**Hand-over after the customer visit: basin mixer**

The customer sells washbasins with cabinets to flats and small hotels. They want a single lever basin mixer to go with them: one tap hole, one hand for flow and temperature. Their furniture is square-edged with brushed bronze fittings, and what a standing user sees of the tap must match. It is a mid-price product: cost counts, but it mustn't look or feel cheap. Volume is 40,000 a year.

**What it fits**
- Tap hole 34 to 36 mm, ledge 10 to 35 mm thick.
- At every lever position: wall 45 mm behind the hole's centre, shelf 170 mm above the ledge, cabinet side 95 mm to the right. Nothing more than 180 mm ahead of the centre.
- Under the ledge, a clear circle of 60 mm and no room to swing a spanner.
- Angle valves, G 3/8, up to 330 mm below the ledge's top.

**Water**
- 115 mm free under the outlet. At ledge height the water should fall at least 170 mm ahead of the hole's centre.
- Supply 1 to 5 bar, 10 bar at most; hot water to 70 °C. Drinking water, tested to EN 817, with 16 bar proof pressure.
- 3 to 5 l/min between 1.5 and 5 bar, at any mix.
- Supplies carry grit. A caretaker must be able to clean the outlet without undoing pipes.

**Use**
- Less than 12 N at the lever's end; it stays where it is left.
- Levers get knocked, and lime stiffens them: 50 N at the end, any way, breaks nothing.
- The fitter can limit the hottest setting with the water on.
- Under 2 kg with its connections, for the parcel rate.

We have what any tap maker has: turning, milling, moulding, presses, a foundry, plating, polishing and assembly. Subcontractors offer forgings, sintered parts, extrusions, springs, glass, ceramics, rubber, hoses, fasteners and electronics.

## Design

## What the room and the hand ask for

The envelope must hold with the lever open and turned, not just at rest. The other hard case is 50 N at the lever's end. I take it 61 mm from the lever's axis: 50 × 61 = 3,050 N·mm, for tilting and for turning.

## Five choices that fix the layout

| Question | Chosen | Why the other loses |
|---|---|---|
| Lever | On the side of the column | On top, an open lever's tip stands 72 mm above the cartridge's seat. With 115 mm under the outlet, the spout's underside is at about 120 mm; a seat level with it still gives 192 mm, over the 170 mm limit |
| Stream | 23° forward, from 154.5 mm ahead | Straight down, the outlet must sit at 170 mm and the tip at 178 mm, with 2 mm to spare |
| Body | Hollow casting | Solid foot, column and spout alone: 229 cm³ × 8.4 g = 1.9 kg |
| Flow limiter | One, after mixing | Two at the inlets pass 8 l/min mixed if each is rated at 4, or only 2 l/min cold if each is rated at 2 |
| Clamping | Ring nut run up by hand, two M5 screws | One large nut needs a spanner |

The result is an inverted L: a 32 mm square column on a 46 mm foot, a level spout, and a 37 mm round housing to the right.

## Three waters in a 32 mm column

Both hoses rise inside the column and screw into a solid bridge, hot on the left and cold on the right. Cast ways lead on to two drilled 4.5 mm inlets in the cartridge's seat; the cold way arches over the hot inlet. Mixed water returns into a chamber behind the seat, climbs an 18 x 9 mm duct at the column's back and runs along the spout. The duct's floor lies 3 mm above the cartridge's bore, so water can't bypass the seals there.

The spout's roof is 3 mm thick over an 18 mm span. At 16 bar it sees 1.6 × 18² / (2 × 3²) = 29 MPa, against about 120 MPa at yield for the cast brass.

## One lever, two movements

A pair of lapped ceramic discs does the valve work. Tilting the lever 24° rocks a stem on a pin. Its lower arm of 8.5 mm slides the moving disc 2 × 8.5 × sin 12° = 3.5 mm. Turning the lever 100° turns the disc from the cold slot to the hot one. Shut, 1.2 mm of lapped face lies between the disc's cavity and the inlets.

There is no spring. The rubber seal under the fixed disc is squeezed from 3 to 2.4 mm and presses the discs together with an estimated 150 N. With a friction of 0.1 that resists 150 × 0.1 × 8.5 = 128 N·mm at the pivot. The handle's weight, about 0.5 N at 25 mm, gives 12 N·mm, so the lever stays put. If I allow 60 N of drag on the disc, the hand needs 60 × 8.5 / 61 = 8.4 N.

A toothed ring on the rotor ends the swing earlier toward hot, in steps of 9°. It stands 3 mm out of the cartridge nut. With handle and sleeve off, it is lifted, turned and refitted while the nut still clamps the cartridge.

A bought cartridge would save several moulds and deserves a price. I draw our own so that ports, swing and limit ring suit this housing.

## A shove on the lever

At either end of the tilt, a shoulder of the stem lands on the rotor about 5.2 mm from the pivot: 3,050 / 5.2 = 590 N on 11.4 mm², or 52 MPa. Acetal is too soft for that at 70 °C, so the rotor is glass-filled polyamide. The stem bends at 50 × 56.7 / (7 × 4.6² / 6) = 115 MPa. The softest sintered stainless grades yield near that, so the drawing must name a stronger one.

If lime locks the discs, the carrier takes 3,050 / 8.3 = 370 N. I expect it to be the weakest link in the lever's path.

## An outlet that holds supply pressure

With the limiter at the tip, the whole waterway is under supply pressure while the tap runs. The insert that holds the limiter is pushed out with 234 mm² × 1 MPa = 234 N at 10 bar. A plate under the spout carries it, held by one M3 screw. At the screw the plate bends at about 215 N × 12.6 mm / 53 mm³ = 51 MPa, so it is glass-filled PPS. With the screw out, plate, insert, limiter and gauze come away for cleaning.

## Materials and processes at 40,000 a year

| Piece | Material | Process, and what it asks |
|---|---|---|
| Body | Brass CC754S | Gravity die cast round two sand cores, machined, polished, plated; straight drilled inlets |
| Handle | Zinc | Die cast, drilled, tapped, plated; thin walls, 0.9° draft outside, 1.8° inside and 0.6° in the stem's socket |
| Trim sleeve | ABS | Moulded, plated all over; gate on its hidden end |
| Shell, base, carrier, limit ring, outlet plate | PPS-GF40 | Moulded; draft, 0.2 mm play |
| Rotor | PA6-GF30 | Moulded; slides core the pin's hole |
| Stem | Stainless steel | Pressed and sintered; one outline, 7 mm thick |
| Outlet insert; plug | Acetal; TPE | Moulded |
| Ring seals | EPDM | Compression moulded |
| Shank, cartridge nut | Brass CW617N | Turned from pipe and bar; thread reliefs |
| Ring nut | Brass CW617N | Hot forged with 3° draft, then tapped |
| Base seal, rubber washer | EPDM | Cut from sheet |
| Steel washer | S355 | Stamped, zinc plated |

Bought: ceramic discs to our drawing, pivot pin, 4 l/min regulator, gauze, O-rings, screws, and 450 mm hoses with strainer washers.

## Building and fitting it

1. Pin the stem in the rotor; grease it and push it into the shell. Add carrier, discs and the base with its two seals. Slide on the limit ring.
2. Screw the shank into the body. Drop the cartridge on its pegs and tighten the nut.
3. Screw in the hoses.
4. Load the insert, push it into the spout and screw on the plate. Test for leaks.
5. Push on the sleeve, fit the handle, tighten its set screw and press in the plug.
6. At the basin, thread the seal over the hoses and pass them through the hole. From below, add washers and ring nut and tighten the clamp screws.

## Check against the brief

| Target | Verdict |
|---|---|
| Hole 34 to 36 mm | Met: 32 mm shank; the seal overlaps the largest hole by 2 mm with the shank hard to one side |
| Ledge 10 to 35 mm | Met: threaded up to the foot; 57 mm less washers, gap and nut leaves 40 mm |
| Wall at 45 mm | Met: 39 mm, at the handle's rear edge, fully open with the blade pointing forward; 41 mm with the shank hard back |
| Shelf 170, side 95, ahead 180 mm | Met: 151 (blade upright), 84 (open), 164.5 mm, the hole's play included |
| 60 mm circle, no spanner | Met: ring nut 53 mm across its lugs, or 57 mm with the shank hard to one side of the largest hole |
| Valves 330 mm down | Met: hoses reach 380 mm |
| 115 mm under outlet | Met: 130 mm |
| Water 170 mm ahead | To be tested: 189 mm worked out from 0.86 m/s at 23° |
| 3 to 5 l/min | To be tested: 2.2 mm orifice at 3 bar, 3.8 mm² × 24.5 m/s × 0.7 = 3.9 l/min. Left stiff, it gives only 2.8 at 1.5 bar, so the regulator's curve must show that it opens enough |
| 16 bar, EN 817, 70 °C | To be tested |
| Drinking water | Open: the body's leaded brass and the wetted plastics, rubber and grease need approval |
| Outlet cleaned without undoing pipes | Met: one screw. Strainer washers stop grit, but cleaning those means undoing the hoses |
| Under 12 N, stays put | To be tested: 8.4 N |
| 50 N on the lever | To be tested: the carrier has little margin; first work out its stress, the turning stops and the rotor's strength when damp and at 70 °C |
| Hot limit with water on | Met: the ring stands 3 mm out of the nut, which stays tight |
| Under 2 kg | To be weighed: estimate 1.77 kg |
| Brushed bronze | Met from above; the outlet plate and the plug are grey. Round housing and handle beside square edges: ask the customer |
| Mid-price cost | Not costed |

Weak spots still open:
- CC754S doesn't resist dezincification. For aggressive water the body needs a resistant brass; the customer must say where the taps go.
- At 16 bar the plate reaches about 80 MPa at its screw, and more at the hole's edge. Work out that peak for PPS at 70 °C; a thicker plate or a second screw would lower it.
- Lever feel depends on the grease, which must be chosen by an endurance run.
- Fully open, the handle's inner ribs clear the sleeve by about 1 mm, and joint play takes up half of that. If tolerances need the rest, the sleeve's opening must grow.
- The front wall of each outlet slot stands upright for the mould, which may steepen the stream. If it lands short, that wall must slant too.
- The spout's sides are 7 mm thick, so mass can still come out there.

design.py (build123d, millimetres) builds the pieces and their assembly, and ends with product, the parts list, where each made piece names the folder of its shop programs. Its other words: bodies: what moves as one, the first standing still; joins: how the copies of a body hold; joints: a tree, each at 0 in the pose drawn; holds_by: the pair that keeps a setting, or hand, or load; stops: copies that meet at the end of a range; loops: pins that close a linkage; order: each copy with the way it comes from, and how far; show: about six seconds of the product at work; stands: false if it is held, hung or bolted down; mounted: what a wall, door or bench holds; along: threaded on before the wire is fixed; yearly: how many are made in a year; spec: the ratings, loads, sizes and flows of such a product. Part 1 of 2:

FILE: design.py
"""Single lever basin mixer with a side handle and a 25 mm ceramic disc cartridge."""
from math import cos, radians, sin, tan

from build123d import *


PLAY, DRAFT = 0.2, 0.6  # of moulded pieces
GATE_ROOM = 0.7  # left free over the vestige of a gate
STANDING, FLIP = (Align.CENTER, Align.CENTER, Align.MIN), Rot(180, 0, 0)

# Body: the spout toward -y, z = 0 under the base seal; the clamp squeezes that by 20%, until the foot lands on the basin
COLUMN, HEIGHT = 32, 150
FOOT, FOOT_UNDER, FOOT_TOP = 46, 0.4, 8
TIP, SPOUT_UNDER = -162.5, 135.5
CORNER_R, EDGE_R, FOOT_BLEND = 1, 0.4, 2
HOUSING_D, AXIS_Y, AXIS_Z, HOUSING_BACK, MOUTH = 37, 13, 85, -8.5, 42.5
HOUSING_BLEND = 5  # between the housing and the column's back
WALL, CAST_STOCK = 3, 1
SEAT, SEAT_WALL = 10, 5  # the cartridge's seat
NUT_THREAD, FINE_PITCH, NUT_THREAD_END = 30, 1, 17.5  # M30 x 1; its six turns bear more than the nut's wall
SLEEVE_BORE, GLAND_D, LEAD_IN, BORE_LEAD_IN = 34, 32, 0.5, 1.6
BORES = [(SLEEVE_BORE, 33), (GLAND_D, 27), (NUT_THREAD - FINE_PITCH, 15.5), (25.2, SEAT)]  # diameter and floor
BRIDGE_UNDER, BRIDGE_TOP, BRIDGE_FRONT, BRIDGE_BACK = 58.5, 97.5, -8, 12  # the solid part of the column
DUCT_W, DUCT_FRONT, DUCT_FLOOR, CORE_GAP = 18, 4, AXIS_Z + BORES[-1][0] / 2 + WALL, 4  # the mixed water's duct; its floor is a wall above the cartridge's bore
HOSE_PORTS = [(6, 1.5), (-6, 1.5)]  # cold on the user's right, hot on the left
HOSE_THREAD, HOSE_PITCH, HOSE_TAP, HOSE_CORE_D, HOSE_DRILL = 8, 0.75, 13, 7.2, 14.5  # M8 x 0.75 tap hose port
HOSE_GLAND_D, HOSE_GLAND, HOSE_LEAD_IN, SPOT_D = 9.8, 3.2, 1, 12.5  # for an O-ring 7 x 1.5, led in at 30 degrees
SUPPLY_W, SUPPLY_NECK, SUPPLY_X, INLET_DEPTHS = 5.4, 5.6, (4.3, -6), (8, 16)  # cold and hot
SUPPLY_PATHS = [[(1.5, 74.5), (-1, 80), (-1, 92), (10.5, 92)], [(1.5, 74.5), (1.5, 78), (6.3, 84.5)]]  # y and z
SPIGOT_THREAD, SPIGOT_TOP, FOOT_TAP, FOOT_BORE, FOOT_CORE_D = 28, 11, 12.5, 14.5, 25  # M28 x 1; its six turns bear more than the shank's wall
RECESS_D, RECESS_Z, BASE_SEAL_BORE = 44, 2, 37  # the base seal covers a 37 mm tap hole, wherever the shank lies in it

# Outlet: outlines are width, depth and corner radius
STREAM = 23
OUTLET = Pos(0, -154.5, 133) * Rot(-STREAM, 0, 0)
NOZZLE_W, NOZZLE_BACK, NOZZLE_R = 23, 6, 1.5
THROAT, POCKET, POCKET_FLOOR = (17, 7, 3), (22, 11.4, 4.4), 11.4
FLARE, FLARE_END, FLARE_R = 0.4, 9.7, 2.3  # leads the O-ring into the pocket
COLLAR_UNDER, COLLAR_TOP, GLAND, INSERT_WALL, GAUZE_T = 7.8, 9.3, 1.2, 1.2, 1
SLOT, SLOTS, SLOT_PITCH, VANE_H = (1.9, 6.6), 6, 2.9, 2
PLATE, PLATE_Y, PLATE_TOP, PLATE_RIM, PLATE_T = (27.4, 31, 3.4), -145, 137.5, 2.5, 4
PLATE_SCREW_Y, PLATE_TAP, PLATE_DRILL, POST_D = -140, 7, 8, 7  # M3
PLATE_GATE_Y, GATE_RELIEF = -137, (10, 6.35)  # a slot in the recess's floor, over the plate's gate
DAM_Y, DAM_TOP = -126.5, 142  # the waterway's floor rises over the plate
REGULATOR_D, REGULATOR_H, ORIFICE = 6.5, 3, 2.2  # its elastic ring as the orifice that passes 3.9 l/min at 3 bar

# Cartridge: z runs from the seat along the housing, x toward the blade
AXIS = Plane((SEAT, AXIS_Y, AXIS_Z), x_dir=(0, 0, 1), z_dir=(1, 0, 0)).location
SWING, TILT = 100, 24  # cold to hot, shut to open
FIXED = AXIS * Rot(0, 0, SWING / 2)  # what stands still faces the middle of the swing
FLANGE, BASE_TOP, FIXED_UNDER, LAP, MOVING_TOP, RAIL_UNDER = 1.5, 5.4, 5.8, 8.8, 12.3, 14.3  # the stack
ROTOR_UNDER, THRUST, SHOULDER, PIVOT, NECK_TOP, ROTOR_TOP = 17, 19.5, 22, 24, 27.5, 30.5
SHELL_D, SHELL_BORE, NECK_D, JOURNAL_D, ROTOR_D = 25, 22, 20, 15, 17.6
PORT_D, MIXED_X, MIXED_W, MIXED_RUN = 4.5, -4.8, 5.4, 5.2  # two round inlets and an oblong port for the mixed water
INLETS = PolarLocations(6.2, 2, -45, 180).local_locations  # cold and hot
SEAL_IN, SEAL_OUT, SEAL_PINCH, SEAL_H, SEAL_ROOM, WEB = 0.25, 1.7, 0.1, 3, 2.4, (1.5, 1)  # the rings, from the ports' edges
PEGS, PEG_D, PEG_H, PEG_HOLE = PolarLocations(8.8, 2, 95, 340).local_locations, 3, 1.8, 2.2  # fit one way only
KEYS, KEY = PolarLocations(10, 3, -105, 315).local_locations, (1.4, 3)  # hold the fixed disc
GATE_FLAT = BORES[-1][0] / 2 - GATE_ROOM  # on the base's flange
BARB_W, BARB_Z, WINDOW_Z, WINDOW_H = 3, 3.4, 3.1, 2.6
SLITS, SLIT_W, TAB_TOP = GridLocations(8.2, 0, 2, 1).local_locations, 2, 15.5  # beside the shell's snap tabs
FIXED_D, DISC_D, INLET_R, INLET_W, INLET_ARC, INLET_GAP, OUTLET_W = 21.5, 17.6, 4.5, 1.6, 82, 1, 4
LAND = 1.2  # between cavity and inlets when shut: more than the disc can lag behind the stem
CAVITY_D = 2 * (INLET_R - LAND)
TONGUE, DOG, DOG_Y, EAR = (13, 12), (4.2, 2.6), 7.2, 60
LIMIT_LUG, LIMIT_TOP, TRACK_H, TEETH, TOOTH_H, TEETH_D = 30, 35.5, 2, 40, 0.35, 14.7  # 9 degrees a tooth
STEM_T, STEM_W, STEM_X, ARM, BALL_D = 7, 4.6, 4.3, 8.5, 5
FINGER_W, EYE_W, NECK_W, SHOULDER_W = 3.2, 6.5, 5.2, 9  # across the stem
PIN_D, PIN_L, PIN_HOLE = 3, 14, 3.1  # slips through rotor and stem; the shell's neck keeps it in
STROKE, BALL_Z = 2 * ARM * sin(radians(TILT / 2)), PIVOT - ARM * cos(radians(TILT / 2))

# Cartridge nut, trim sleeve and handle, on the same axis
NUT_END, NUT_RELIEF, NUT_COLLAR, SLEEVE_UNDER, NUT_HEX, NUT_TOP = 9.5, 15.9, 17.9, 23, 27.5, 32.5
NUT_COLLAR_D, NUT_NECK_D, NUT_AF, NUT_BORES, RELIEF = 31.6, 30.1, 24, (25.3, 20.4), 1.4
NUT_GROOVES = [(29, 19, 2.8), (28, 24.2, 2.1)]  # root, start and width for O-rings 29 x 2 and 28 x 1.5
DOME_R, DOME_WALL, DOME_LIP, DOME_TOP, DOME_OPENING, SKIRT_BORE = 20.2, 1.6, 39.2, 40.4, 22, 30.7
SKIRT_END, SLEEVE_LUGS, SLEEVE_LUG, SLEEVE_LUG_R, SLEEVE_LUG_TOP = SLEEVE_UNDER + GATE_ROOM, 3, (1.5, 1), 14.8, 36.4
HANDLE_UNDER, HANDLE_H, BLADE_L, BLADE_T = 35.5, 12, 66, 5
OUTER_DRAFT, INNER_DRAFT = 0.9, 1.8  # the handle's faces lean for the die
CUP_WALL, CUP_FLOOR, HUB_UNDER, HUB, HUB_X = 1.3, 46, 38.5, (12.4, 11.4, 4), 3.5
KEEPER, KEEPER_Y, KEEPER_UNDER = (2, 4.6), 7, LIMIT_TOP + 0.5  # ribs beside the hub
SET_SCREW_Z, SET_SCREW_D, SET_SCREW_L, DIMPLE, SOCKET_PLAY = 43, 4, 5, 0.4, 0.4
PLUG_D, PLUG_SINK, PLUG_HEAD, PLUG_BARB, PLUG_NECK, PLUG_H = 5, 7.2, 6.6, 5.8, 1.6, 3.1

# Mounting set and hoses
SHANK_D, SHANK_PITCH, SHANK_BORE, SHANK_END, NOTCH = 32, 1.5, 24.3, -57, (5, 2.5)  # M32 x 1.5 for a 35 mm basin hole
BASIN_T, RUBBER_T, WASHER_D, WASHER_BORE, WASHER_T = 30, 2, 50, 32.5, 3.04  # set for a 30 mm deck (40 at most)
RING_NUT_D, RING_NUT_H, LUG_R, LUG_D, FORGE_DRAFT = 39, 10, 21.5, 10, 3
CLAMP_SCREW_D, CLAMP_SCREW_L, CLAMP_GAP = 5, 16, 2
HOSE_L, SPIGOT_L, HOSE_SPLAY, FERRULE_D = 450, 11.5, 12, 11.5
G_3_8, UNION_AF, UNION_DEPTH = (16.66, 1.337), 19, 7  # G 3/8 union nut for an angle valve
HOSE_END = SPIGOT_L - HOSE_L
DECK = -HOSE_END - BRIDGE_UNDER  # the hoses' ends are the lowest points


def rod(d, z0, z1, mode=Mode.ADD):
    """A cylinder on the z axis between two heights."""
    with Locations((0, 0, (z0 + z1) / 2)):
        Cylinder(d / 2, abs(z1 - z0), mode=mode)


def drill(d, depth):
    """A drilled hole up the z axis, with its point."""
    rod(d, -1, depth, Mode.SUBTRACT)
    with Locations((0, 0, depth)):
        Cone(d / 2, 0, 0.3 * d, align=STANDING, mode=Mode.SUBTRACT)


def inset(outline, by):
    """A rounded rectangle, smaller all round."""
    return outline[0] - 2 * by, outline[1] - 2 * by, outline[2] - by


def sector(r0, r1, start, size, mode=Mode.ADD):
    """A piece of a ring, in the open sketch."""
    with BuildLine(mode=Mode.PRIVATE) as rim:
        inner, outer = CenterArc((0, 0), r0, start, size), CenterArc((0, 0), r1, start, size)
        Line(inner @ 0, outer @ 0)
        Line(inner @ 1, outer @ 1)
    add(Face(Wire(rim.edges())), mode=mode)


def ports(grow=0, mode=Mode.ADD):
    """The three ports, larger all round, in the open sketch."""
    with Locations(*INLETS):
        Circle(PORT_D / 2 + grow, mode=mode)
    with Locations((MIXED_X, 0)):
        SlotCenterToCenter(MIXED_RUN, MIXED_W + 2 * grow, rotation=90, mode=mode)


def web(width):
    """Three spokes from the axis to the ports, in the open sketch."""
    for port in (*INLETS, Pos(MIXED_X, 0)):
        SlotCenterPoint(port.position / 2, port.position, width)


def waterway():
    """The cored way of the mixed water: from the seat round the back of the housing, up the column and along the spout."""
    inner, roof, floor = COLUMN / 2 - WALL, HEIGHT - WALL, SPOUT_UNDER + WALL
    nose, cold = (OUTLET * Pos(0, 0, POCKET_FLOOR)).position.Y - 2, Vector(SUPPLY_PATHS[0][-1]) + (1, 0)
    with BuildPart() as way:
        with BuildSketch(Plane.YZ) as side:
            Polygon((inner, DUCT_FLOOR), (inner, roof), (nose, roof), (nose, DAM_TOP), (DAM_Y, DAM_TOP), (DAM_Y + 6, floor),
                    (DUCT_FRONT, floor), (DUCT_FRONT, DUCT_FLOOR), align=None)
            fillet(side.vertices().filter_by(lambda v: v.X > DAM_Y + 1), WALL)
        extrude(amount=DUCT_W / 2, both=True)
        fillet(way.faces().filter_by(Axis.X).edges(), 2)
        with BuildPart() as chamber:  # behind the seat
            with BuildSketch(Plane.YZ.offset(HOUSING_BACK + WALL)) as room:
                with Locations((AXIS_Y, AXIS_Z)):
                    Circle(HOUSING_D / 2 - WALL)
                with Locations((DUCT_FRONT, AXIS_Z)):
                    Rectangle(inner - DUCT_FRONT, COLUMN, align=Align.MIN)
                fillet(room.vertices().filter_by(lambda v: v.X > BRIDGE_BACK and AXIS_Z < v.Y < DUCT_FLOOR + 1), HOUSING_BLEND + WALL)
                with Locations((BRIDGE_BACK, cold.Y)):
                    Rectangle(COLUMN, HOUSING_D, align=Align.MAX, mode=Mode.SUBTRACT)
                SlotCenterPoint((0, cold.Y), cold, SUPPLY_W + 2 * WALL, mode=Mode.SUBTRACT)  # metal round the cold way
                fillet(room.vertices().filter_by(lambda v: abs(v.X - BRIDGE_BACK) < 0.01 or abs(v.X - DUCT_FRONT) < 0.01), 2)
            extrude(amount=SEAT - SEAT_WALL - HOUSING_BACK - WALL)
            fillet(chamber.faces().filter_by(Axis.X).edges().filter_by_position(Axis.Z, 0, DUCT_FLOOR + 12), 1.5)
        with BuildSketch(FIXED):
            with Locations((MIXED_X, 0)):
                SlotCenterToCenter(MIXED_RUN, MIXED_W, rotation=90)
        extrude(amount=SEAT_WALL + 2, both=True)
        with BuildSketch(OUTLET):
            RectangleRounded(*THROAT)
        extrude(amount=POCKET_FLOOR + 2)
        with Locations((0, PLATE_SCREW_Y)):
            rod(POST_D, SPOUT_UNDER, HEIGHT, Mode.SUBTRACT)  # post for the plate's screw
    return way.part


def supply_ways():
    """The cored ways from the hose ports to the seat's inlets; the cold one arches over the hot inlet."""
    with BuildPart() as ways:
        for x, path in zip(SUPPLY_X, SUPPLY_PATHS):
            with BuildLine(mode=Mode.PRIVATE) as line:
                FilletPolyline(*path, radius=4.5)
            with BuildSketch(Plane.YZ.offset(x)):
                SlotArc(line.wire(), SUPPLY_W)
            extrude(amount=SUPPLY_W / 2, both=True)
        fillet(ways.faces().filter_by(Axis.X).edges(), 1.5)
        with Locations(*[(x, y, BRIDGE_UNDER + HOSE_DRILL + 0.5) for x, y in HOSE_PORTS]):  # necks, which are drilled out
            rod(SUPPLY_NECK, -HOSE_DRILL - WALL, 0)
            Sphere(SUPPLY_NECK / 2)
    return ways.part


def hose_room():
    """The dry cored room in the column, under the bridge and up its front."""
    inner, under, back, top = COLUMN / 2 - WALL, BRIDGE_UNDER - CAST_STOCK, DUCT_FRONT - CORE_GAP, SPOUT_UNDER + WALL - CORE_GAP
    with BuildPart() as room:
        with BuildSketch(Plane.YZ) as side:
            Polygon((-inner, FOOT_BORE), (inner, FOOT_BORE), (inner, under), (BRIDGE_FRONT, under), (BRIDGE_FRONT, BRIDGE_TOP),
                    (back, BRIDGE_TOP), (back, top), (-inner, top), align=None)
            fillet(side.vertices(), 2.5)
        extrude(amount=inner, both=True)
        fillet(room.faces().filter_by(Axis.X).edges(), 2)
        rod(FOOT_CORE_D, 0, FOOT_BORE + WALL)
    return room.part


def make_body():
    half, r = COLUMN / 2, HOUSING_D / 2
    with BuildPart() as body:
        with BuildSketch(Plane.XY.offset(FOOT_UNDER)):
            RectangleRounded(FOOT, FOOT, CORNER_R)
        extrude(amount=FOOT_TOP - FOOT_UNDER)
        fillet(body.edges().group_by(Axis.Z)[-1], EDGE_R)
        with BuildSketch(Plane.XY.offset(FOOT_TOP)):
            RectangleRounded(COLUMN, COLUMN, CORNER_R)
        extrude(amount=SPOUT_UNDER - FOOT_TOP)
        fillet(body.faces().filter_by(Plane.XY).sort_by(Axis.Z)[1].inner_wires()[0].edges(), FOOT_BLEND)
        with BuildSketch(Plane.XY.offset(SPOUT_UNDER)):
            with Locations((0, (half + TIP) / 2)):
                RectangleRounded(COLUMN, half - TIP, CORNER_R)
        extrude(amount=HEIGHT - SPOUT_UNDER)
        fillet(body.edges().group_by(Axis.Z)[-1], EDGE_R)
        # Cartridge housing
        with BuildSketch(Plane.YZ.offset(HOUSING_BACK)) as bulge:
            with Locations((AXIS_Y, AXIS_Z)):
                Circle(r)
                with Locations((half - AXIS_Y, 0)):
                    Rectangle(2 * WALL, HOUSING_D + 2 * HOUSING_BLEND, align=(Align.MAX, Align.CENTER))
            fillet(bulge.vertices().filter_by(lambda v: abs(v.X - half) < 0.01 and abs(v.Y - AXIS_Z) < r), HOUSING_BLEND)
        extrude(amount=half - HOUSING_BACK)
        with Locations(AXIS):
            rod(HOUSING_D, half - SEAT, MOUTH - SEAT)
        fillet(body.edges().group_by(Axis.X)[-1], CORNER_R)
        add([waterway(), supply_ways(), hose_room()], mode=Mode.SUBTRACT)
        # Bores for sleeve, nut and cartridge; peg holes; cold and hot inlets
        with Locations(AXIS):
            for d, floor in [*BORES, (NUT_THREAD, NUT_THREAD_END)]:
                rod(d, floor - SEAT, MOUTH, Mode.SUBTRACT)
        for d, lead_in in [(GLAND_D, LEAD_IN), (BORES[-1][0], BORE_LEAD_IN)]:
            chamfer(body.edges().filter_by(GeomType.CIRCLE).filter_by(lambda e: abs(e.radius - d / 2) < 0.01).sort_by(Axis.X)[-1], lead_in)
        with Locations(*[FIXED * peg for peg in PEGS]):
            Hole((PEG_D + PLAY) / 2, PEG_HOLE)
        for inlet, depth in zip(INLETS, INLET_DEPTHS):
            with Locations(FIXED * inlet * FLIP):
                drill(PORT_D, depth)
        # Hose ports, on one oblong spot face
        with BuildSketch(Plane.XY.offset(BRIDGE_UNDER)):
            SlotCenterPoint((0, HOSE_PORTS[0][1]), HOSE_PORTS[0], SPOT_D)
        extrude(amount=-2, mode=Mode.SUBTRACT)
        with Locations(*[(x, y, BRIDGE_UNDER) for x, y in HOSE_PORTS]):
            for d, depth in [(HOSE_GLAND_D, HOSE_GLAND), (HOSE_THREAD, HOSE_TAP)]:
                rod(d, -2, depth, Mode.SUBTRACT)
            drill(HOSE_CORE_D, HOSE_DRILL)
            Cone(HOSE_GLAND_D / 2 + HOSE_LEAD_IN * tan(radians(30)), HOSE_GLAND_D / 2, HOSE_LEAD_IN, align=STANDING, mode=Mode.SUBTRACT)
        # Foot: seal recess and the shank's thread
        for d, top in [(RECESS_D, RECESS_Z), (SPIGOT_THREAD, FOOT_TAP), (SPIGOT_THREAD - FINE_PITCH, FOOT_BORE)]:
            rod(d, 0, top, Mode.SUBTRACT)
        # Outlet: plate recess, screw hole and slanted pocket
        with BuildSketch(Plane.XY.offset(PLATE_TOP)):
            with Locations((0, PLATE_Y)):
                RectangleRounded(*PLATE)
        extrude(amount=-PLATE_RIM, mode=Mode.SUBTRACT)
        with BuildSketch(Plane.XY.offset(PLATE_TOP)):
            with Locations(((PLATE[0] - GATE_RELIEF[1]) / 2, PLATE_GATE_Y)):
                SlotOverall(*GATE_RELIEF, rotation=90)
        extrude(amount=GATE_ROOM, mode=Mode.SUBTRACT)
        with Locations((0, PLATE_SCREW_Y, PLATE_TOP)):
            rod(3, 0, PLATE_TAP, Mode.SUBTRACT)
            rod(2.5, 0, PLATE_DRILL, Mode.SUBTRACT)
        with BuildSketch(OUTLET):
            RectangleRounded(*POCKET)
        extrude(amount=POCKET_FLOOR, mode=Mode.SUBTRACT)
        with BuildPart(mode=Mode.SUBTRACT) as flare:
            with BuildSketch(OUTLET):
                RectangleRounded(*inset(POCKET, -FLARE))
            extrude(amount=FLARE_END)
            fillet(flare.faces().sort_by(OUTLET.z_axis)[-1].edges(), FLARE_R)
    return body.part


def make_ring_seal():
    # Three joined rings, pinched in their pockets; the upper seal is also the spring that presses the discs together
    with BuildPart() as seal:
        with BuildSketch():
            ports(SEAL_OUT)
        extrude(amount=SEAL_H)
        with BuildSketch():
            web(WEB[0])
        extrude(amount=WEB[1])
        with BuildSketch():
            ports(SEAL_IN)
        extrude(amount=SEAL_H, mode=Mode.SUBTRACT)
    return seal.part


def make_cartridge_base():
    # Carries both ring seals, is pegged to the seat, and is keyed and snapped into the shell
    r = (SHELL_BORE - PLAY) / 2
    with BuildPart() as base:
        rod(SHELL_D, 0, FLANGE)
        chamfer(base.edges().group_by(Axis.Z)[0], LEAD_IN)
        split(bisect_by=Plane.YZ.offset(GATE_FLAT), keep=Keep.BOTTOM)  # flat for the gate
        with BuildSketch():
            Circle(r)
        extrude(amount=BASE_TOP, taper=DRAFT)
        with BuildSketch(Plane.XY.offset(FLANGE)):  # ribs in the shell's slits, which take the torque on its stops
            with Locations(*SLITS):
                Rectangle(SLIT_W - PLAY, SHELL_D)
            Circle(SHELL_D / 2 - PLAY, mode=Mode.INTERSECT)
        extrude(amount=2.8)
        with GridLocations(0, SHELL_D, 1, 2):  # open under the barbs
            Box(BARB_W, SHELL_D - 2 * r + 0.6, 2 * BARB_Z, mode=Mode.SUBTRACT)
        with BuildSketch(Plane.YZ):  # barbs with a lead-in
            Polygon((r - 1, BARB_Z), (r + 0.5, BARB_Z), (r + 0.5, BARB_Z + 0.4), (r - 0.3, BASE_TOP), (r - 1, BASE_TOP), align=None)
            mirror(about=Plane.YZ)
        extrude(amount=BARB_W / 2, both=True)
        with BuildSketch(Plane.XY.offset(BASE_TOP)):  # keys for the fixed disc
            with Locations(*KEYS):
                Rectangle(*KEY)
        extrude(amount=2)
        with Locations(*PEGS):
            rod(PEG_D, -PEG_H, 0)
        for face, way in ((0, 1), (FIXED_UNDER, -1)):  # a pocket for each ring, so that a rib backs it all round
            with BuildSketch(Plane.XY.offset(face)):
                ports(SEAL_OUT - SEAL_PINCH)
            extrude(amount=way * SEAL_ROOM, mode=Mode.SUBTRACT)
            with BuildSketch(Plane.XY.offset(face)):
                web(WEB[0] + PLAY)
            extrude(amount=way * (WEB[1] + PLAY), mode=Mode.SUBTRACT)
        with BuildSketch():
            ports()
        extrude(amount=BASE_TOP, mode=Mode.SUBTRACT)
        with GridLocations(0, 16.4, 1, 2):  # cored out between the ports
            rod(2, BASE_TOP - 3, BASE_TOP, Mode.SUBTRACT)
    return base.part

def make_fixed_disc():
    # Lapped ceramic; round ports below open into slots above
    with BuildPart() as disc:
        with BuildSketch(Plane.XY.offset(FIXED_UNDER)):
            Circle(FIXED_D / 2)
            with Locations(*KEYS):
                Rectangle(KEY[0] + PLAY, KEY[1] + PLAY, mode=Mode.SUBTRACT)
        extrude(amount=LAP - FIXED_UNDER)
        with Locations(*INLETS, (MIXED_X, 0)):
            rod(PORT_D, FIXED_UNDER, LAP - 1.2, Mode.SUBTRACT)
        with BuildSketch(Plane.XY.offset(LAP)) as slots:  # cold and hot slots, long and narrow for fine mixing, and the outlet
            sector(INLET_R, INLET_R + INLET_W, -INLET_ARC, 2 * INLET_ARC)
            Rectangle(FIXED_D, INLET_GAP, mode=Mode.SUBTRACT)
            fillet(slots.vertices(), 0.3)
            SlotCenterPoint((-OUTLET_W / 2, 0), (0, 0), OUTLET_W)
        extrude(amount=-2.2, mode=Mode.SUBTRACT)
    return disc.part


def make_moving_disc():
    # Lapped ceramic; its cavity always lies over the outlet and slides over the inlets
    with BuildPart() as disc:
        rod(DISC_D, LAP, MOVING_TOP)
        with BuildSketch(Plane.XY.offset(LAP)):  # mixing cavity
            with Locations((STROKE / 2, 0)):
                Circle(CAVITY_D / 2)
            SlotCenterPoint((-OUTLET_W / 2, 0), (0, 0), OUTLET_W)
        extrude(amount=2.3, mode=Mode.SUBTRACT)
        with BuildSketch(Plane.XY.offset(MOVING_TOP)):  # notches for the carrier's dogs
            Rectangle(DOG[0] + PLAY, DISC_D)
            Rectangle(DISC_D, 2 * DOG_Y - DOG[1] - PLAY, mode=Mode.SUBTRACT)
        extrude(amount=-2, mode=Mode.SUBTRACT)
    return disc.part


def make_carrier():
    # Slides between the rotor's rails and takes the moving disc with it
    with BuildPart() as carrier:
        rod(DISC_D, MOVING_TOP, RAIL_UNDER)
        with BuildSketch(Plane.XY.offset(RAIL_UNDER)):
            RectangleRounded(*TONGUE, 1)
        extrude(amount=ROTOR_UNDER - RAIL_UNDER - 2 * PLAY)
        with BuildSketch(Plane.XY.offset(MOVING_TOP)):  # dogs
            with GridLocations(0, 2 * DOG_Y, 1, 2):
                Rectangle(*DOG)
        extrude(amount=-1.7)
        with BuildSketch(Plane.XY.offset(ROTOR_UNDER)):  # socket for the stem's round end
            Rectangle(BALL_D + PLAY, STEM_T + 2 * PLAY)
        extrude(amount=MOVING_TOP - ROTOR_UNDER, taper=DRAFT, mode=Mode.SUBTRACT)
    return carrier.part


def serration(d):
    """The teeth between rotor and limit ring, in the open sketch."""
    Polygon(*[Vector(d / 2 - TOOTH_H * (k % 2), 0).rotate(Axis.Z, k * 180 / TEETH) for k in range(2 * TEETH)], align=None)


def make_rotor():
    # Turns in the shell's neck for cold and hot, and bears the stem's pin
    with BuildPart() as rotor:
        with BuildSketch(Plane.XY.offset(ROTOR_UNDER)):  # flange with two stop ears
            Circle(ROTOR_D / 2)
            for side in (90, 270):
                sector(JOURNAL_D / 2, SHELL_BORE / 2 - 2 * PLAY, side - EAR / 2, EAR)
        extrude(amount=THRUST - ROTOR_UNDER)
        with BuildSketch(Plane.XY.offset(RAIL_UNDER)):  # rails that guide the carrier
            Circle(ROTOR_D / 2)
            Rectangle(SHELL_D, TONGUE[1] + PLAY, mode=Mode.SUBTRACT)
        extrude(amount=ROTOR_UNDER - RAIL_UNDER)
        with BuildSketch(Plane.XY.offset(THRUST)):
            Circle(JOURNAL_D / 2)
        extrude(amount=NECK_TOP - THRUST, taper=DRAFT)
        with BuildSketch(Plane.XY.offset(NECK_TOP)):
            serration(TEETH_D)
        extrude(amount=ROTOR_TOP - NECK_TOP)
        for z, length, flare in [(ROTOR_UNDER, 8.6, PLAY), (PIVOT + 1, 7.3, 0), (ROTOR_TOP, 8.7, PLAY / 2)]:
            with BuildSketch(Plane.XY.offset(z)):  # slot, clear of the stem at both ends of its tilt
                Rectangle(length, STEM_T + PLAY + flare)
        loft(ruled=True, mode=Mode.SUBTRACT)
        with Locations(Plane.XZ.shift_origin((0, 0, PIVOT))):
            Hole(PIN_HOLE / 2)
    return rotor.part


def make_stem():
    # Rocks on the pin until a shoulder lands on the rotor; the handle sits on its flat end, its round end drives the carrier
    shut, under, top = Pos(0, PIVOT) * Rot(0, 0, -TILT / 2), STEM_X - STEM_W / 2, STEM_X + STEM_W / 2
    shoulder = [(w / 2, (ROTOR_TOP - PIVOT) / cos(radians(TILT / 2)) + w / 2 * tan(radians(TILT / 2))) for w in (NECK_W, SHOULDER_W)]
    right, left = [[(shut * Pos(side * x, y)).position for x, y in [(FINGER_W / 2, -ARM), (EYE_W / 2, 0), *shoulder]] for side in (1, -1)]
    with BuildPart() as stem:
        with BuildSketch(Plane.XZ):
            Polygon(*right, (right[-1].X, LIMIT_TOP + PLAY), (top, HUB_UNDER - 0.5), (top, CUP_FLOOR), (under, CUP_FLOOR), (under, HUB_UNDER - 0.5),
                    *left[::-1], align=None)
            with Locations(shut * Pos(0, -ARM)):
                Circle(BALL_D / 2)
            with Locations((under, SET_SCREW_Z)):  # seat for the set screw
                Trapezoid(4.8, 2 * DIMPLE, 45, rotation=-90, mode=Mode.SUBTRACT)
            with Locations((0, PIVOT)):
                Circle(PIN_HOLE / 2, mode=Mode.SUBTRACT)
        extrude(amount=STEM_T / 2, both=True)
    return stem.part


def make_shell():
    # Holds the stack together under the nut and stops the swing at both ends
    lug = 180 - SWING - EAR
    with BuildPart() as shell:
        for d, z0, z1, mode in [(SHELL_D, FLANGE, SHOULDER, Mode.ADD), (NECK_D, SHOULDER, NECK_TOP, Mode.ADD),
                                (SHELL_BORE, FLANGE, THRUST, Mode.SUBTRACT), (JOURNAL_D + 0.3, THRUST, NECK_TOP, Mode.SUBTRACT)]:
            with BuildSketch(Plane.XY.offset(z0)):
                Circle(d / 2)
            extrude(amount=z1 - z0, taper=DRAFT, mode=mode)
        with BuildSketch(Plane.XY.offset(ROTOR_UNDER)):  # stops for the rotor's ears
            for side in (0, 180):
                sector(ROTOR_D / 2 + PLAY, SHELL_BORE / 2 + 0.5, side - lug / 2, lug)
        extrude(amount=THRUST - ROTOR_UNDER)
        with BuildSketch(Plane.XY.offset(NECK_TOP)):  # tracks for the limit ring's lugs
            for side in (0, 180):
                sector(JOURNAL_D / 2 - 1, NECK_D / 2 + 1, side + (SWING + LIMIT_LUG) / 2, -SWING - LIMIT_LUG - 5)
        extrude(amount=-TRACK_H, mode=Mode.SUBTRACT)
        with BuildSketch(Plane.XZ):  # two springy tabs, with windows for the base's barbs
            with Locations(*SLITS):
                SlotOverall(2 * TAB_TOP, SLIT_W, rotation=90)
            with Locations((0, WINDOW_Z + WINDOW_H / 2)):
                Rectangle(BARB_W + PLAY, WINDOW_H)
        extrude(amount=SHELL_D, both=True, mode=Mode.SUBTRACT)
    return shell.part


def make_limit_ring():
    # Slides on the rotor's teeth, under the handle's ribs; lifted and turned by hand with the water on, its two lugs end the swing earlier toward hot
    with BuildPart() as ring:
        with BuildSketch(Plane.XY.offset(NECK_TOP)):
            Circle((NECK_D - 0.5) / 2)
        extrude(amount=LIMIT_TOP - NECK_TOP, taper=DRAFT)
        with BuildSketch(Plane.XY.offset(NECK_TOP)):
            serration(TEETH_D + PLAY)
        extrude(amount=ROTOR_TOP - NECK_TOP, mode=Mode.SUBTRACT)
        with BuildSketch(Plane.XY.offset(LIMIT_TOP)):
            Circle(JOURNAL_D / 2 + 2 * PLAY)
        extrude(amount=ROTOR_TOP - LIMIT_TOP, taper=DRAFT, mode=Mode.SUBTRACT)
        with BuildSketch(Plane.XY.offset(NECK_TOP)):
            for side in (0, 180):
                sector(JOURNAL_D / 2 + PLAY, (NECK_D - 0.5) / 2, side - LIMIT_LUG / 2, LIMIT_LUG)
        extrude(amount=PLAY - TRACK_H)
    return ring.part


def make_cartridge_nut():
    # Clamps the shell's shoulder; the limit ring passes through it
    with BuildPart() as nut:
        rod(NUT_THREAD, NUT_END, NUT_RELIEF)
        chamfer(nut.edges().group_by(Axis.Z)[0], 0.7)
        rod(NUT_THREAD - RELIEF, NUT_RELIEF, NUT_COLLAR)
        rod(NUT_COLLAR_D, NUT_COLLAR, SLEEVE_UNDER)
        rod(NUT_NECK_D, SLEEVE_UNDER, NUT_HEX)
        with BuildSketch(Plane.XY.offset(NUT_HEX)):
            RegularPolygon(NUT_AF / 2, 6, major_radius=False)
        extrude(amount=NUT_TOP - NUT_HEX)
        for root, start, width in NUT_GROOVES:
            with BuildSketch(Plane.XY.offset(start)):
                Circle(HOUSING_D / 2)
                Circle(root / 2, mode=Mode.SUBTRACT)
            extrude(amount=width, mode=Mode.SUBTRACT)
        for d, floor in zip(NUT_BORES, (SHOULDER, NUT_TOP)):
            rod(d, NUT_END, floor, Mode.SUBTRACT)
    return nut.part


def make_sleeve():
    # A dome about the pivot, which hides the nut; the handle's rim stays over it up to full flow
    with BuildPart() as sleeve:
        with BuildSketch(Plane.XZ):
            with Locations((0, PIVOT)):
                Circle(DOME_R)
            with BuildSketch(mode=Mode.INTERSECT):
                r, h = (SLEEVE_BORE - PLAY) / 2, DOME_TOP - SKIRT_END
                lip, flare = DOME_OPENING / 2, (DOME_TOP - DOME_LIP) * tan(radians(TILT))  # the opening flares clear of the tilted hub
                Polygon((lip, SKIRT_END), (r, SKIRT_END), (r - h * tan(radians(DRAFT)), DOME_TOP), (lip + flare, DOME_TOP), (lip, DOME_LIP), align=None)
            with BuildSketch(mode=Mode.SUBTRACT):
                with Locations((0, PIVOT)):
                    Circle(DOME_R - DOME_WALL)
                r = SKIRT_BORE / 2  # squeezes the O-ring on the nut
                Polygon((0, SKIRT_END), (r, SKIRT_END), (r - h * tan(radians(DRAFT)), DOME_TOP), (0, DOME_TOP), align=None, mode=Mode.INTERSECT)
        revolve()
        chamfer(sleeve.edges().group_by(Axis.Z)[0].sort_by(SortBy.RADIUS)[0], 0.3)  # lead-in for the O-ring
        with BuildSketch(Plane.XY.offset(SLEEVE_LUG_TOP)):  # lugs land on the nut's shoulder, so that the skirt's gated end stands free
            with PolarLocations(SLEEVE_LUG_R, SLEEVE_LUGS):
                Rectangle(*SLEEVE_LUG)
        extrude(amount=NUT_HEX - SLEEVE_LUG_TOP, taper=DRAFT)
    return sleeve.part


def make_handle(drilled=True):
    r = HOUSING_D / 2
    with BuildPart() as handle:
        with BuildSketch(Plane.XY.offset(HANDLE_UNDER)) as outline:
            Circle(r)
            with Locations((BLADE_L / 2, 0)):
                RectangleRounded(BLADE_L, BLADE_T + 0.2, 0.7)
            fillet(outline.vertices().filter_by(lambda v: 0 < v.X < r), 0.5)
        extrude(amount=HANDLE_H, taper=OUTER_DRAFT)
        fillet(handle.faces().filter_by(Plane.XY).edges(), EDGE_R)
        with BuildSketch(Plane.XY.offset(HANDLE_UNDER)):
            Circle(r - CUP_WALL)
        extrude(amount=CUP_FLOOR - HANDLE_UNDER, taper=INNER_DRAFT, mode=Mode.SUBTRACT)
        with BuildSketch(Plane.XY.offset(CUP_FLOOR)):  # hub
            with Locations((HUB_X, 0)):
                RectangleRounded(*HUB)
        extrude(amount=HUB_UNDER - CUP_FLOOR, taper=INNER_DRAFT)
        fillet(handle.edges().filter_by_position(Axis.Z, CUP_FLOOR - 0.01, CUP_FLOOR + 0.01), 0.6)
        for width, length, x, height in [(10, 2.5, 12.5, 4.5), (1.5, 2 * r - 2, 0, 1.5)]:  # ribs
            with BuildSketch(Plane.XY.offset(CUP_FLOOR)):
                with Locations((x, 0)):
                    Rectangle(width, length)
            extrude(amount=-height, taper=INNER_DRAFT)
        with BuildSketch(Plane.XY.offset(CUP_FLOOR)):  # two ribs keep the limit ring on its teeth at every tilt
            with Locations((HUB_X, KEEPER_Y), (HUB_X, -KEEPER_Y)):
                Rectangle(*KEEPER)
        extrude(amount=KEEPER_UNDER - CUP_FLOOR, taper=INNER_DRAFT)
        with BuildSketch(Plane.XY.offset(HUB_UNDER)):  # socket for the stem
            with Locations((STEM_X - 0.12, 0)):  # the set screw presses the stem on its upper wall
                Rectangle(STEM_W + SOCKET_PLAY, STEM_T + SOCKET_PLAY)
        extrude(amount=CUP_FLOOR - HUB_UNDER, taper=DRAFT, mode=Mode.SUBTRACT)
        if drilled:
            with Locations(Plane.YZ.shift_origin((0, 0, SET_SCREW_Z))):
                rod(PLUG_D, -r, -r / 2, Mode.SUBTRACT)
                rod(SET_SCREW_D, -r, STEM_X, Mode.SUBTRACT)
                with Locations((0, 0, -r)):
                    Cone(PLUG_SINK / 2, PLUG_D / 2, (PLUG_SINK - PLUG_D) / 2, align=STANDING, mode=Mode.SUBTRACT)
    return handle.part


def make_plug():
    # Closes the set screw's access hole: its head lies in the countersink and its barb behind the wall
    head, barb, neck, bore = PLUG_HEAD / 2, PLUG_BARB / 2, PLUG_D / 2, PLUG_D / 2 - 1
    with BuildPart() as plug:
        with BuildSketch(Plane.XZ):
            Polygon((0, 0), (head, 0), (head, 0.2), (neck, 0.2 + head - neck), (neck, PLUG_NECK), (barb, PLUG_NECK), (barb, PLUG_NECK + 0.3),
                    (neck - 0.2, PLUG_H), (bore, PLUG_H), (bore, 1.4), (0, 1.4), align=None)
        revolve()
        with Locations((-head, 0)):  # notch for a small blade
            Box(2, 2, 1.6, mode=Mode.SUBTRACT)
    return plug.part


def make_outlet_insert():
    # Seals in the spout and holds the flow regulator above and the gauze below; it stands in the plate's nozzle
    tube, seat = inset(POCKET, GLAND), POCKET_FLOOR - REGULATOR_H
    with BuildPart() as insert:
        with BuildSketch(Plane.XY.offset(COLLAR_UNDER)):
            RectangleRounded(*tube)
        extrude(amount=VANE_H - COLLAR_UNDER, taper=DRAFT)
        with BuildSketch(Plane.XY.offset(COLLAR_UNDER)):  # collar under the O-ring
            RectangleRounded(*inset(POCKET, 0.1))
        extrude(amount=COLLAR_TOP - COLLAR_UNDER)
        with BuildSketch(Plane.XY.offset(COLLAR_TOP)):
            RectangleRounded(*tube)
        extrude(amount=POCKET_FLOOR - COLLAR_TOP)
        with BuildSketch(Plane.XY.offset(VANE_H)):  # the water spreads in here
            RectangleRounded(*inset(tube, INSERT_WALL))
        extrude(amount=seat - VANE_H, taper=DRAFT, mode=Mode.SUBTRACT)
        rod(REGULATOR_D + 2, seat - INSERT_WALL, seat)
        with Locations((0, 0, POCKET_FLOOR)):
            CounterBoreHole(PORT_D / 2, REGULATOR_D / 2 - 0.04, REGULATOR_H)
    return insert.part


def make_gauze():
    # Calms the regulator's jet and holds the water back when the tap is shut; its meshes are drawn coarse
    with BuildPart() as gauze:
        with BuildSketch():
            RectangleRounded(*inset(POCKET, GLAND + INSERT_WALL))
            with GridLocations(1.9, 1.9, 8, 3):
                Rectangle(1.5, 1.5, mode=Mode.SUBTRACT)
        extrude(amount=GAUZE_T)
    return gauze.part


def make_outlet_o_ring():
    with BuildPart() as ring:
        with BuildSketch(mode=Mode.PRIVATE) as groove:
            RectangleRounded(*inset(POCKET, 0.45))
        path = groove.sketch.wire()
        with BuildSketch(Plane(path @ 0, z_dir=path % 0)):
            Circle(0.75)
        sweep(path=path)
    return ring.part


def make_outlet_plate():
    # Carries the insert against the supply's pressure; its deep nozzle parts the water between vanes into a flat stream
    nozzle, rear, screw_y, slant = Pos(0, -PLATE_Y, -PLATE_TOP) * OUTLET, PLATE[1] / 2 - 1, PLATE_SCREW_Y - PLATE_Y, tan(radians(STREAM))
    socket, half = inset(POCKET, GLAND - 0.15), SLOT[1] / 2

    def side(y, z):
        return tuple((nozzle * Pos(0, y, z)).position)[1:]

    def up_to(y, level):
        return side(y, 0)[0] + (level - side(y, 0)[1]) * slant, level

    with BuildPart() as plate:
        with BuildSketch(Plane.YZ):
            Polygon(side(-NOZZLE_BACK, 0), side(NOZZLE_BACK, 0), up_to(NOZZLE_BACK, -PLATE_T), (screw_y + 5, -PLATE_T), (rear, -PLATE_RIM),
                    (rear, 0), up_to(-NOZZLE_BACK, 0), align=None)
        extrude(amount=NOZZLE_W / 2, both=True)
        draft(plate.faces().filter_by(Axis.X), Plane.XY, -1)
        fillet(plate.faces().filter_by(nozzle.y_axis).edges().filter_by(Axis.X, reverse=True), NOZZLE_R)
        with BuildSketch():  # rim, in the spout's recess
            RectangleRounded(*inset(PLATE, 0.1))
        extrude(amount=-PLATE_RIM)
        with BuildSketch(nozzle * Pos(0, 0, VANE_H)):  # socket for the insert
            RectangleRounded(*socket)
        front, back = side(-socket[1] / 2, VANE_H)[0], up_to(socket[1] / 2, 0)[0]
        with BuildSketch():
            with Locations((0, (front + back) / 2)):
                RectangleRounded(socket[0] + PLAY, back - front + PLAY, socket[2])
        loft(ruled=True, mode=Mode.SUBTRACT)
        with BuildSketch(*[Plane.YZ.offset((k - (SLOTS - 1) / 2) * SLOT_PITCH) for k in range(SLOTS)]):  # slots between vanes
            Polygon(side(slant - half, -1), side(half, -1), side(half, VANE_H), side(-half - VANE_H * slant, VANE_H), align=None)
        extrude(amount=SLOT[0] / 2, both=True, mode=Mode.SUBTRACT)
        with Locations(Pos(0, screw_y, -PLATE_T) * FLIP):
            CounterSinkHole(1.7, 3.36, counter_sink_angle=90)  # ISO 10642 M3
    return plate.part


def make_shank():
    with BuildPart() as shank:
        rod(SHANK_D, SHANK_END, RECESS_Z)
        chamfer(shank.edges().filter_by(GeomType.CIRCLE), 1)
        rod(SPIGOT_THREAD - RELIEF, RECESS_Z, RECESS_Z + 2)
        rod(SPIGOT_THREAD, RECESS_Z + 2, SPIGOT_TOP)
        chamfer(shank.edges().group_by(Axis.Z)[-1], 0.7)
        Hole(SHANK_BORE / 2)
        with Locations((0, 0, SHANK_END)):
            Box(NOTCH[0], SHANK_D, 2 * NOTCH[1], mode=Mode.SUBTRACT)
    return shank.part


def washer(d, bore, t):
    with BuildPart() as ring:
        rod(d, 0, t)
        Hole(bore / 2)
    return ring.part


def make_base_seal():
    return washer(RECESS_D + PLAY, BASE_SEAL_BORE, RUBBER_T)


def make_rubber_washer():
    return washer(WASHER_D, WASHER_BORE, RUBBER_T)


def make_steel_washer():
    return washer(WASHER_D, WASHER_BORE, WASHER_T)


def make_ring_nut(tapped=True):
    # Forged in the shank's brass, so that neither eats the other in the damp under the basin
    with BuildPart() as nut:
        with BuildSketch() as outline:
            Circle(RING_NUT_D / 2)
            RectangleRounded(2 * LUG_R + LUG_D, LUG_D, 4)
            fillet(outline.vertices().filter_by(lambda v: abs(v.X) < RING_NUT_D / 2), 2)
        extrude(amount=RING_NUT_H)
        draft(nut.faces().filter_by(Plane.XY, reverse=True), Plane.XY, FORGE_DRAFT)
        fillet(nut.edges().group_by(Axis.Z)[-1], CORNER_R)
        if tapped:
            Hole(SHANK_D / 2)
            with GridLocations(2 * LUG_R, 0, 2, 1):
                Hole(CLAMP_SCREW_D / 2)
    return nut.part


def make_hose():
    """Origin at the spigot's shoulder; M8 x 0.75 above, a G 3/8 union nut below."""
    end = HOSE_END
    with BuildPart() as hose:
        with BuildLine(Plane.YZ) as path:
            Line((0, SPIGOT_L), (0, -200))
            Spline((0, -200), (HOSE_SPLAY, end + 60), tangents=[(0, -1), (0, -1)])
            Line((HOSE_SPLAY, end + 60), (HOSE_SPLAY, end + 8))
        with BuildSketch(Plane.XY.offset(SPIGOT_L)):
            Circle(HOSE_THREAD / 2)
        sweep(path=path.wire())
        with BuildSketch(Plane.XY.offset(1)):  # groove for the O-ring
            Circle(HOSE_THREAD)
            Circle(3.7, mode=Mode.SUBTRACT)
        extrude(amount=HOSE_GLAND - 1, mode=Mode.SUBTRACT)
        rod(HOSE_GLAND_D - PLAY, 0, 1)
        rod(FERRULE_D, -18, 0)
        with BuildSketch(Plane.XY.offset(end)):
            with Locations((0, HOSE_SPLAY)):
                RegularPolygon(UNION_AF / 2, 6, major_radius=False)
        extrude(amount=12)
        with Locations((0, HOSE_SPLAY, end)):
            rod(FERRULE_D, 16, 32)
            rod(G_3_8[0], 0, UNION_DEPTH, Mode.SUBTRACT)
            rod(15, 0, UNION_DEPTH + RUBBER_T, Mode.SUBTRACT)
        with BuildSketch(Plane.XY.offset(SPIGOT_L)):
            Circle(2.6)
        sweep(path=path.wire(), mode=Mode.SUBTRACT)
    return hose.part


def o_ring(bore, cord):
    return Torus((bore + cord) / 2, cord / 2)


def dowel(d, length):
    with BuildPart() as pin:
        rod(d, 0, length)
        chamfer(pin.edges().filter_by(GeomType.CIRCLE), 0.3)
    return pin.part


def screw(d, length, head_d, head_h, key, key_depth, sunk=False):
    """A standard screw, its shank toward -z."""
    with BuildPart() as part:
        rod(d, -length, 0)
        chamfer(part.edges().group_by(Axis.Z)[0], d / 9)
        if sunk:
            Cone(d / 2, head_d / 2, head_h, align=(Align.CENTER, Align.CENTER, Align.MAX))
        elif head_h:
            rod(head_d, 0, head_h)
            fillet(part.edges().group_by(Axis.Z)[-1], 0.8 * head_h)
        with BuildSketch(part.faces().sort_by(Axis.Z)[-1]):
            RegularPolygon(key / 2, 6, major_radius=False)
        extrude(amount=-key_depth, mode=Mode.SUBTRACT)
    return part.part


UP = Pos(0, 0, DECK)
WASHER_Z = -BASIN_T - RUBBER_T - WASHER_T

HOSES = [UP * Pos(x, y, BRIDGE_UNDER) * Rot(0, 0, 180 * k) for k, (x, y) in enumerate(HOSE_PORTS)]

if __name__ == "__main__":
    axis, fixed, shut = UP * AXIS, UP * FIXED, UP * AXIS * Pos(-STROKE / 2, 0, 0)
    seal, hose, clamp_screw = make_ring_seal(), make_hose(), screw(CLAMP_SCREW_D, CLAMP_SCREW_L, 9.5, 2.75, 3, 2)
    assembly = Compound(children=[
        UP * make_body(),  # Body-1
        *[fixed * place * seal for place in (Pos(0, 0, SEAL_ROOM - SEAL_H), Pos(0, 0, FIXED_UNDER - SEAL_ROOM + SEAL_H) * FLIP)],  # Ring seal
        fixed * make_cartridge_base(),  # Cartridge base-1
        fixed * make_fixed_disc(),  # Fixed disc-1
        shut * make_moving_disc(),  # Moving disc-1
        shut * make_carrier(),  # Carrier-1
        axis * make_rotor(),  # Rotor-1
        axis * make_stem(),  # Stem-1
        axis * Pos(0, PIN_L / 2, PIVOT) * Rot(90, 0, 0) * dowel(PIN_D, PIN_L),  # Pivot pin-1
        fixed * make_shell(),  # Cartridge shell-1
        axis * make_limit_ring(),  # Limit ring-1
        axis * make_cartridge_nut(),  # Cartridge nut-1
        axis * Pos(0, 0, NUT_GROOVES[0][1] + NUT_GROOVES[0][2] / 2) * o_ring(29, 2),  # Nut O-ring-1
        axis * Pos(0, 0, NUT_GROOVES[1][1] + NUT_GROOVES[1][2] / 2) * o_ring(28, 1.5),  # Sleeve O-ring-1
        axis * make_sleeve(),  # Trim sleeve-1
        axis * make_handle(),  # Handle-1
        axis * Pos(STEM_X - STEM_W / 2 + DIMPLE - SET_SCREW_L, 0, SET_SCREW_Z) * Rot(0, -90, 0) * screw(SET_SCREW_D, SET_SCREW_L, 0, 0, 2, 2),  # Set screw-1
        axis * Pos(0.1 - HOUSING_D / 2, 0, SET_SCREW_Z) * Rot(0, 90, 0) * make_plug(),  # Plug-1
        UP * OUTLET * make_outlet_insert(),  # Outlet insert-1
        UP * OUTLET * Pos(0, 0, POCKET_FLOOR - REGULATOR_H) * washer(REGULATOR_D, ORIFICE, REGULATOR_H),  # Flow regulator-1
        UP * OUTLET * Pos(0, 0, VANE_H) * make_gauze(),  # Gauze-1
        UP * OUTLET * Pos(0, 0, (COLLAR_TOP + POCKET_FLOOR) / 2) * make_outlet_o_ring(),  # Outlet O-ring-1
        UP * Pos(0, PLATE_Y, PLATE_TOP) * make_outlet_plate(),  # Outlet plate-1
        UP * Pos(0, PLATE_SCREW_Y, PLATE_TOP - PLATE_T) * FLIP * screw(3, 10, 6.72, 1.86, 2, 1.3, sunk=True),  # Plate screw-1
        UP * make_shank(),  # Shank-1
        UP * Pos(0, 0, RECESS_Z - RUBBER_T) * make_base_seal(),  # Base seal-1
        UP * Pos(0, 0, WASHER_Z + WASHER_T) * make_rubber_washer(),  # Rubber washer-1
        UP * Pos(0, 0, WASHER_Z) * make_steel_washer(),  # Steel washer-1
        UP * Pos(0, 0, WASHER_Z - CLAMP_GAP) * FLIP * make_ring_nut(),  # Ring nut-1
        *[UP * Pos(x, 0, WASHER_Z - CLAMP_SCREW_L) * FLIP * clamp_screw for x in (-LUG_R, LUG_R)],  # Clamp screw
        *[place * hose for place in HOSES],  # Hose
        *[place * Pos(0, 0, (1 + HOSE_GLAND) / 2) * o_ring(7, 1.5) for place in HOSES],  # Hose O-ring
        *[place * Pos(0, HOSE_SPLAY, HOSE_END + UNION_DEPTH) * washer(15.6, 9, RUBBER_T) for place in HOSES],  # Hose washer
    ])


def at(place, x=0, y=0, z=0):
    return list((UP * place * Pos(x, y, z)).position)


def made(folder, material, finish, **more):
    return {"folder": folder, "material": material, "finish": finish, **more}


def thread(male, d, pitch, start, end):
    return {"male": male, "d": d, "pitch": pitch, "from": list(start), "to": list(end)}


def put(*copies, way=(0, 0, -1), travel=40):
    return {"put": list(copies), "from": list(way), "travel": travel}


BRONZE, X, Y, Z = "#b89c74 brushed bronze", (1, 0, 0), (0, 1, 0), (0, 0, 1)
BACK = (-1, 0, 0)
DOWNSTREAM = (0, -sin(radians(STREAM)), -cos(radians(STREAM)))
product = {
    "name": "Single lever basin mixer",
    "yearly": 40000,
    "pieces": {
        "Body": made("body", "brass CC754S", BRONZE, threads=[
            thread(False, NUT_THREAD, FINE_PITCH, (BORES[1][1], AXIS_Y, AXIS_Z), (NUT_THREAD_END, AXIS_Y, AXIS_Z)),
            thread(False, SPIGOT_THREAD, FINE_PITCH, (0, 0, RECESS_Z), (0, 0, FOOT_TAP))]),
        "Handle": made("handle", "zinc", BRONZE),
        "Trim sleeve": made("sleeve", "ABS", BRONZE),
        "Plug": made("plug", "TPE", "grey plastic"),
        "Cartridge nut": made("cartridge_nut", "brass CW617N", "brass", threads=[thread(True, NUT_THREAD, FINE_PITCH, (0, 0, NUT_END), (0, 0, NUT_RELIEF))]),
        "Cartridge shell": made("shell", "PPS-GF40", "dark grey plastic"),
        "Cartridge base": made("cartridge_base", "PPS-GF40", "dark grey plastic"),
        "Ring seal": made("ring_seal", "rubber EPDM", "black rubber"),
        "Carrier": made("carrier", "PPS-GF40", "beige plastic"),
        "Rotor": made("rotor", "PA6-GF30", "white plastic"),
        "Stem": made("stem", "sintered stainless steel", "stainless steel"),
        "Limit ring": made("limit_ring", "PPS-GF40", "grey plastic"),
        "Outlet insert": made("outlet_insert", "acetal (POM)", "light grey plastic"),
        "Outlet plate": made("outlet_plate", "PPS-GF40", "light grey plastic"),
        "Shank": made("shank", "brass CW617N", "brass", threads=[
            thread(True, SPIGOT_THREAD, FINE_PITCH, (0, 0, RECESS_Z + 2), (0, 0, SPIGOT_TOP)),
            thread(True, SHANK_D, SHANK_PITCH, (0, 0, SHANK_END), (0, 0, RECESS_Z))]),
        "Base seal": made("base_seal", "rubber EPDM", "black rubber"),
        "Rubber washer": made("rubber_washer", "rubber EPDM", "black rubber"),
        "Steel washer": made("steel_washer", "structural steel S355", "zinc steel"),
        "Ring nut": made("ring_nut", "brass CW617N", "brass", threads=[thread(False, SHANK_D, SHANK_PITCH, (0, 0, 0), (0, 0, RING_NUT_H))]),
        # A ceramics maker presses and laps both discs to this drawing; they are no stock parts
        "Fixed disc": {"bought": "lapped alumina valve disc 21.5 x 3, three ports", "material": "ceramic", "finish": "white ceramic", "grams": 3.5},
        "Moving disc": {"bought": "lapped alumina valve disc 17.6 x 3.5, with mixing cavity", "material": "ceramic", "finish": "white ceramic", "grams": 2.8},
        "Flow regulator": {"bought": "flow regulator 4 l/min, 6.5 x 3", "material": "acetal (POM)", "finish": "grey plastic", "grams": 0.2},
        "Pivot pin": {"bought": "hardened dowel pin 3 x 14, ISO 8734 C1", "material": "stainless steel 420", "finish": "stainless steel", "grams": 0.8},
        "Gauze": {"bought": "aerator screen pack 17 x 6.6 x 1, three layers of stainless gauze", "material": "stainless steel 304", "finish": "stainless steel", "grams": 0.2},
        "Set screw": {"bought": "ISO4026 M4x5", "material": "stainless steel 304"},
        "Plate screw": {"bought": "ISO10642 M3x10", "material": "stainless steel 304"},
        "Clamp screw": {"bought": f"ISO7380 M5x{CLAMP_SCREW_L}", "material": "stainless steel 304"},
        "Nut O-ring": {"bought": "ORING 29x2", "material": "rubber EPDM"},
        "Sleeve O-ring": {"bought": "ORING 28x1.5", "material": "rubber EPDM"},
        "Hose O-ring": {"bought": "ORING 7x1.5", "material": "rubber EPDM"},
        "Outlet O-ring": {"bought": "EPDM O-ring 16 x 1.5, drawn over an oblong spigot", "material": "rubber EPDM", "finish": "black rubber", "grams": 0.2},
        # A PEX liner in a braid, which bends, with brass ends, a nut that swivels and a blue or red tag; drawn as one stiff piece
        "Hose": {"bought": "braided tap hose 450 mm, M8 x 0.75 to G 3/8, 16 bar", "material": "stainless steel 304", "finish": "stainless steel", "grams": 65,
                 "threads": [thread(True, HOSE_THREAD, HOSE_PITCH, (0, 0, HOSE_GLAND), (0, 0, SPIGOT_L)),
                             thread(False, *G_3_8, (0, HOSE_SPLAY, HOSE_END), (0, HOSE_SPLAY, HOSE_END + UNION_DEPTH))]},
        # Keeps grit from discs and regulator; its gauze is left out, and the nibs that keep it behind the nut's thread are drawn as a full rim
        "Hose washer": {"bought": "EPDM strainer washer 15 x 9 x 2 for G 3/8, with stainless gauze and retaining nibs", "material": "rubber EPDM", "finish": "black rubber", "grams": 0.3},
    },
    "bodies": {"frame": ["Body-1"], "rotor": ["Rotor-1", "Pivot pin-1", "Limit ring-1"],
               "lever": ["Stem-1", "Handle-1", "Set screw-1", "Plug-1"], "carrier": ["Carrier-1", "Moving disc-1"]},
    "joins": [["Shank-1", "Body-1", "glue"], ["Set screw-1", "Handle-1", "glue"],  # removable thread locker
              ["Cartridge base-1", "Cartridge shell-1", "snap"], ["Plug-1", "Handle-1", "snap"],
              ["Trim sleeve-1", "Sleeve O-ring-1", "press"], ["Base seal-1", "Body-1", "press"],
              ["Flow regulator-1", "Outlet insert-1", "press"], ["Gauze-1", "Outlet insert-1", "press"],
              ["Hose washer-1", "Hose-1", "press"], ["Hose washer-2", "Hose-2", "press"]],
    # The upper ring seal presses the discs together with about 150 N, and their friction holds both settings.
    # Silicone grease lies between the discs, between carrier and rotor, and between rotor and shell.
    "joints": [
        {"name": "mix", "type": "hinge", "on": "frame", "moves": "rotor", "at": at(AXIS, z=PIVOT), "axis": X, "range": [0, SWING],
         "holds_by": ["Moving disc-1", "Fixed disc-1"]},
        {"name": "flow", "type": "hinge", "on": "rotor", "moves": "lever", "at": at(AXIS, z=PIVOT), "axis": Y, "range": [0, TILT],
         "holds_by": ["Moving disc-1", "Fixed disc-1"]},
        {"name": "disc", "type": "slide", "on": "rotor", "moves": "carrier", "at": at(AXIS, z=RAIL_UNDER), "axis": Z, "range": [0, STROKE]}],
    "loops": [{"between": ["carrier", "lever"], "type": "slot", "at": at(AXIS, -STROKE / 2, 0, BALL_Z), "axis": Y, "along": X}],
    "stops": [*[{"joint": "mix", "at": end, "between": ["Rotor-1", "Cartridge shell-1"]} for end in (0, SWING)],
              *[{"joint": "flow", "at": end, "between": ["Stem-1", "Rotor-1"]} for end in (0, TILT)],
              {"joint": "mix", "at": SWING, "between": ["Limit ring-1", "Cartridge shell-1"]}],
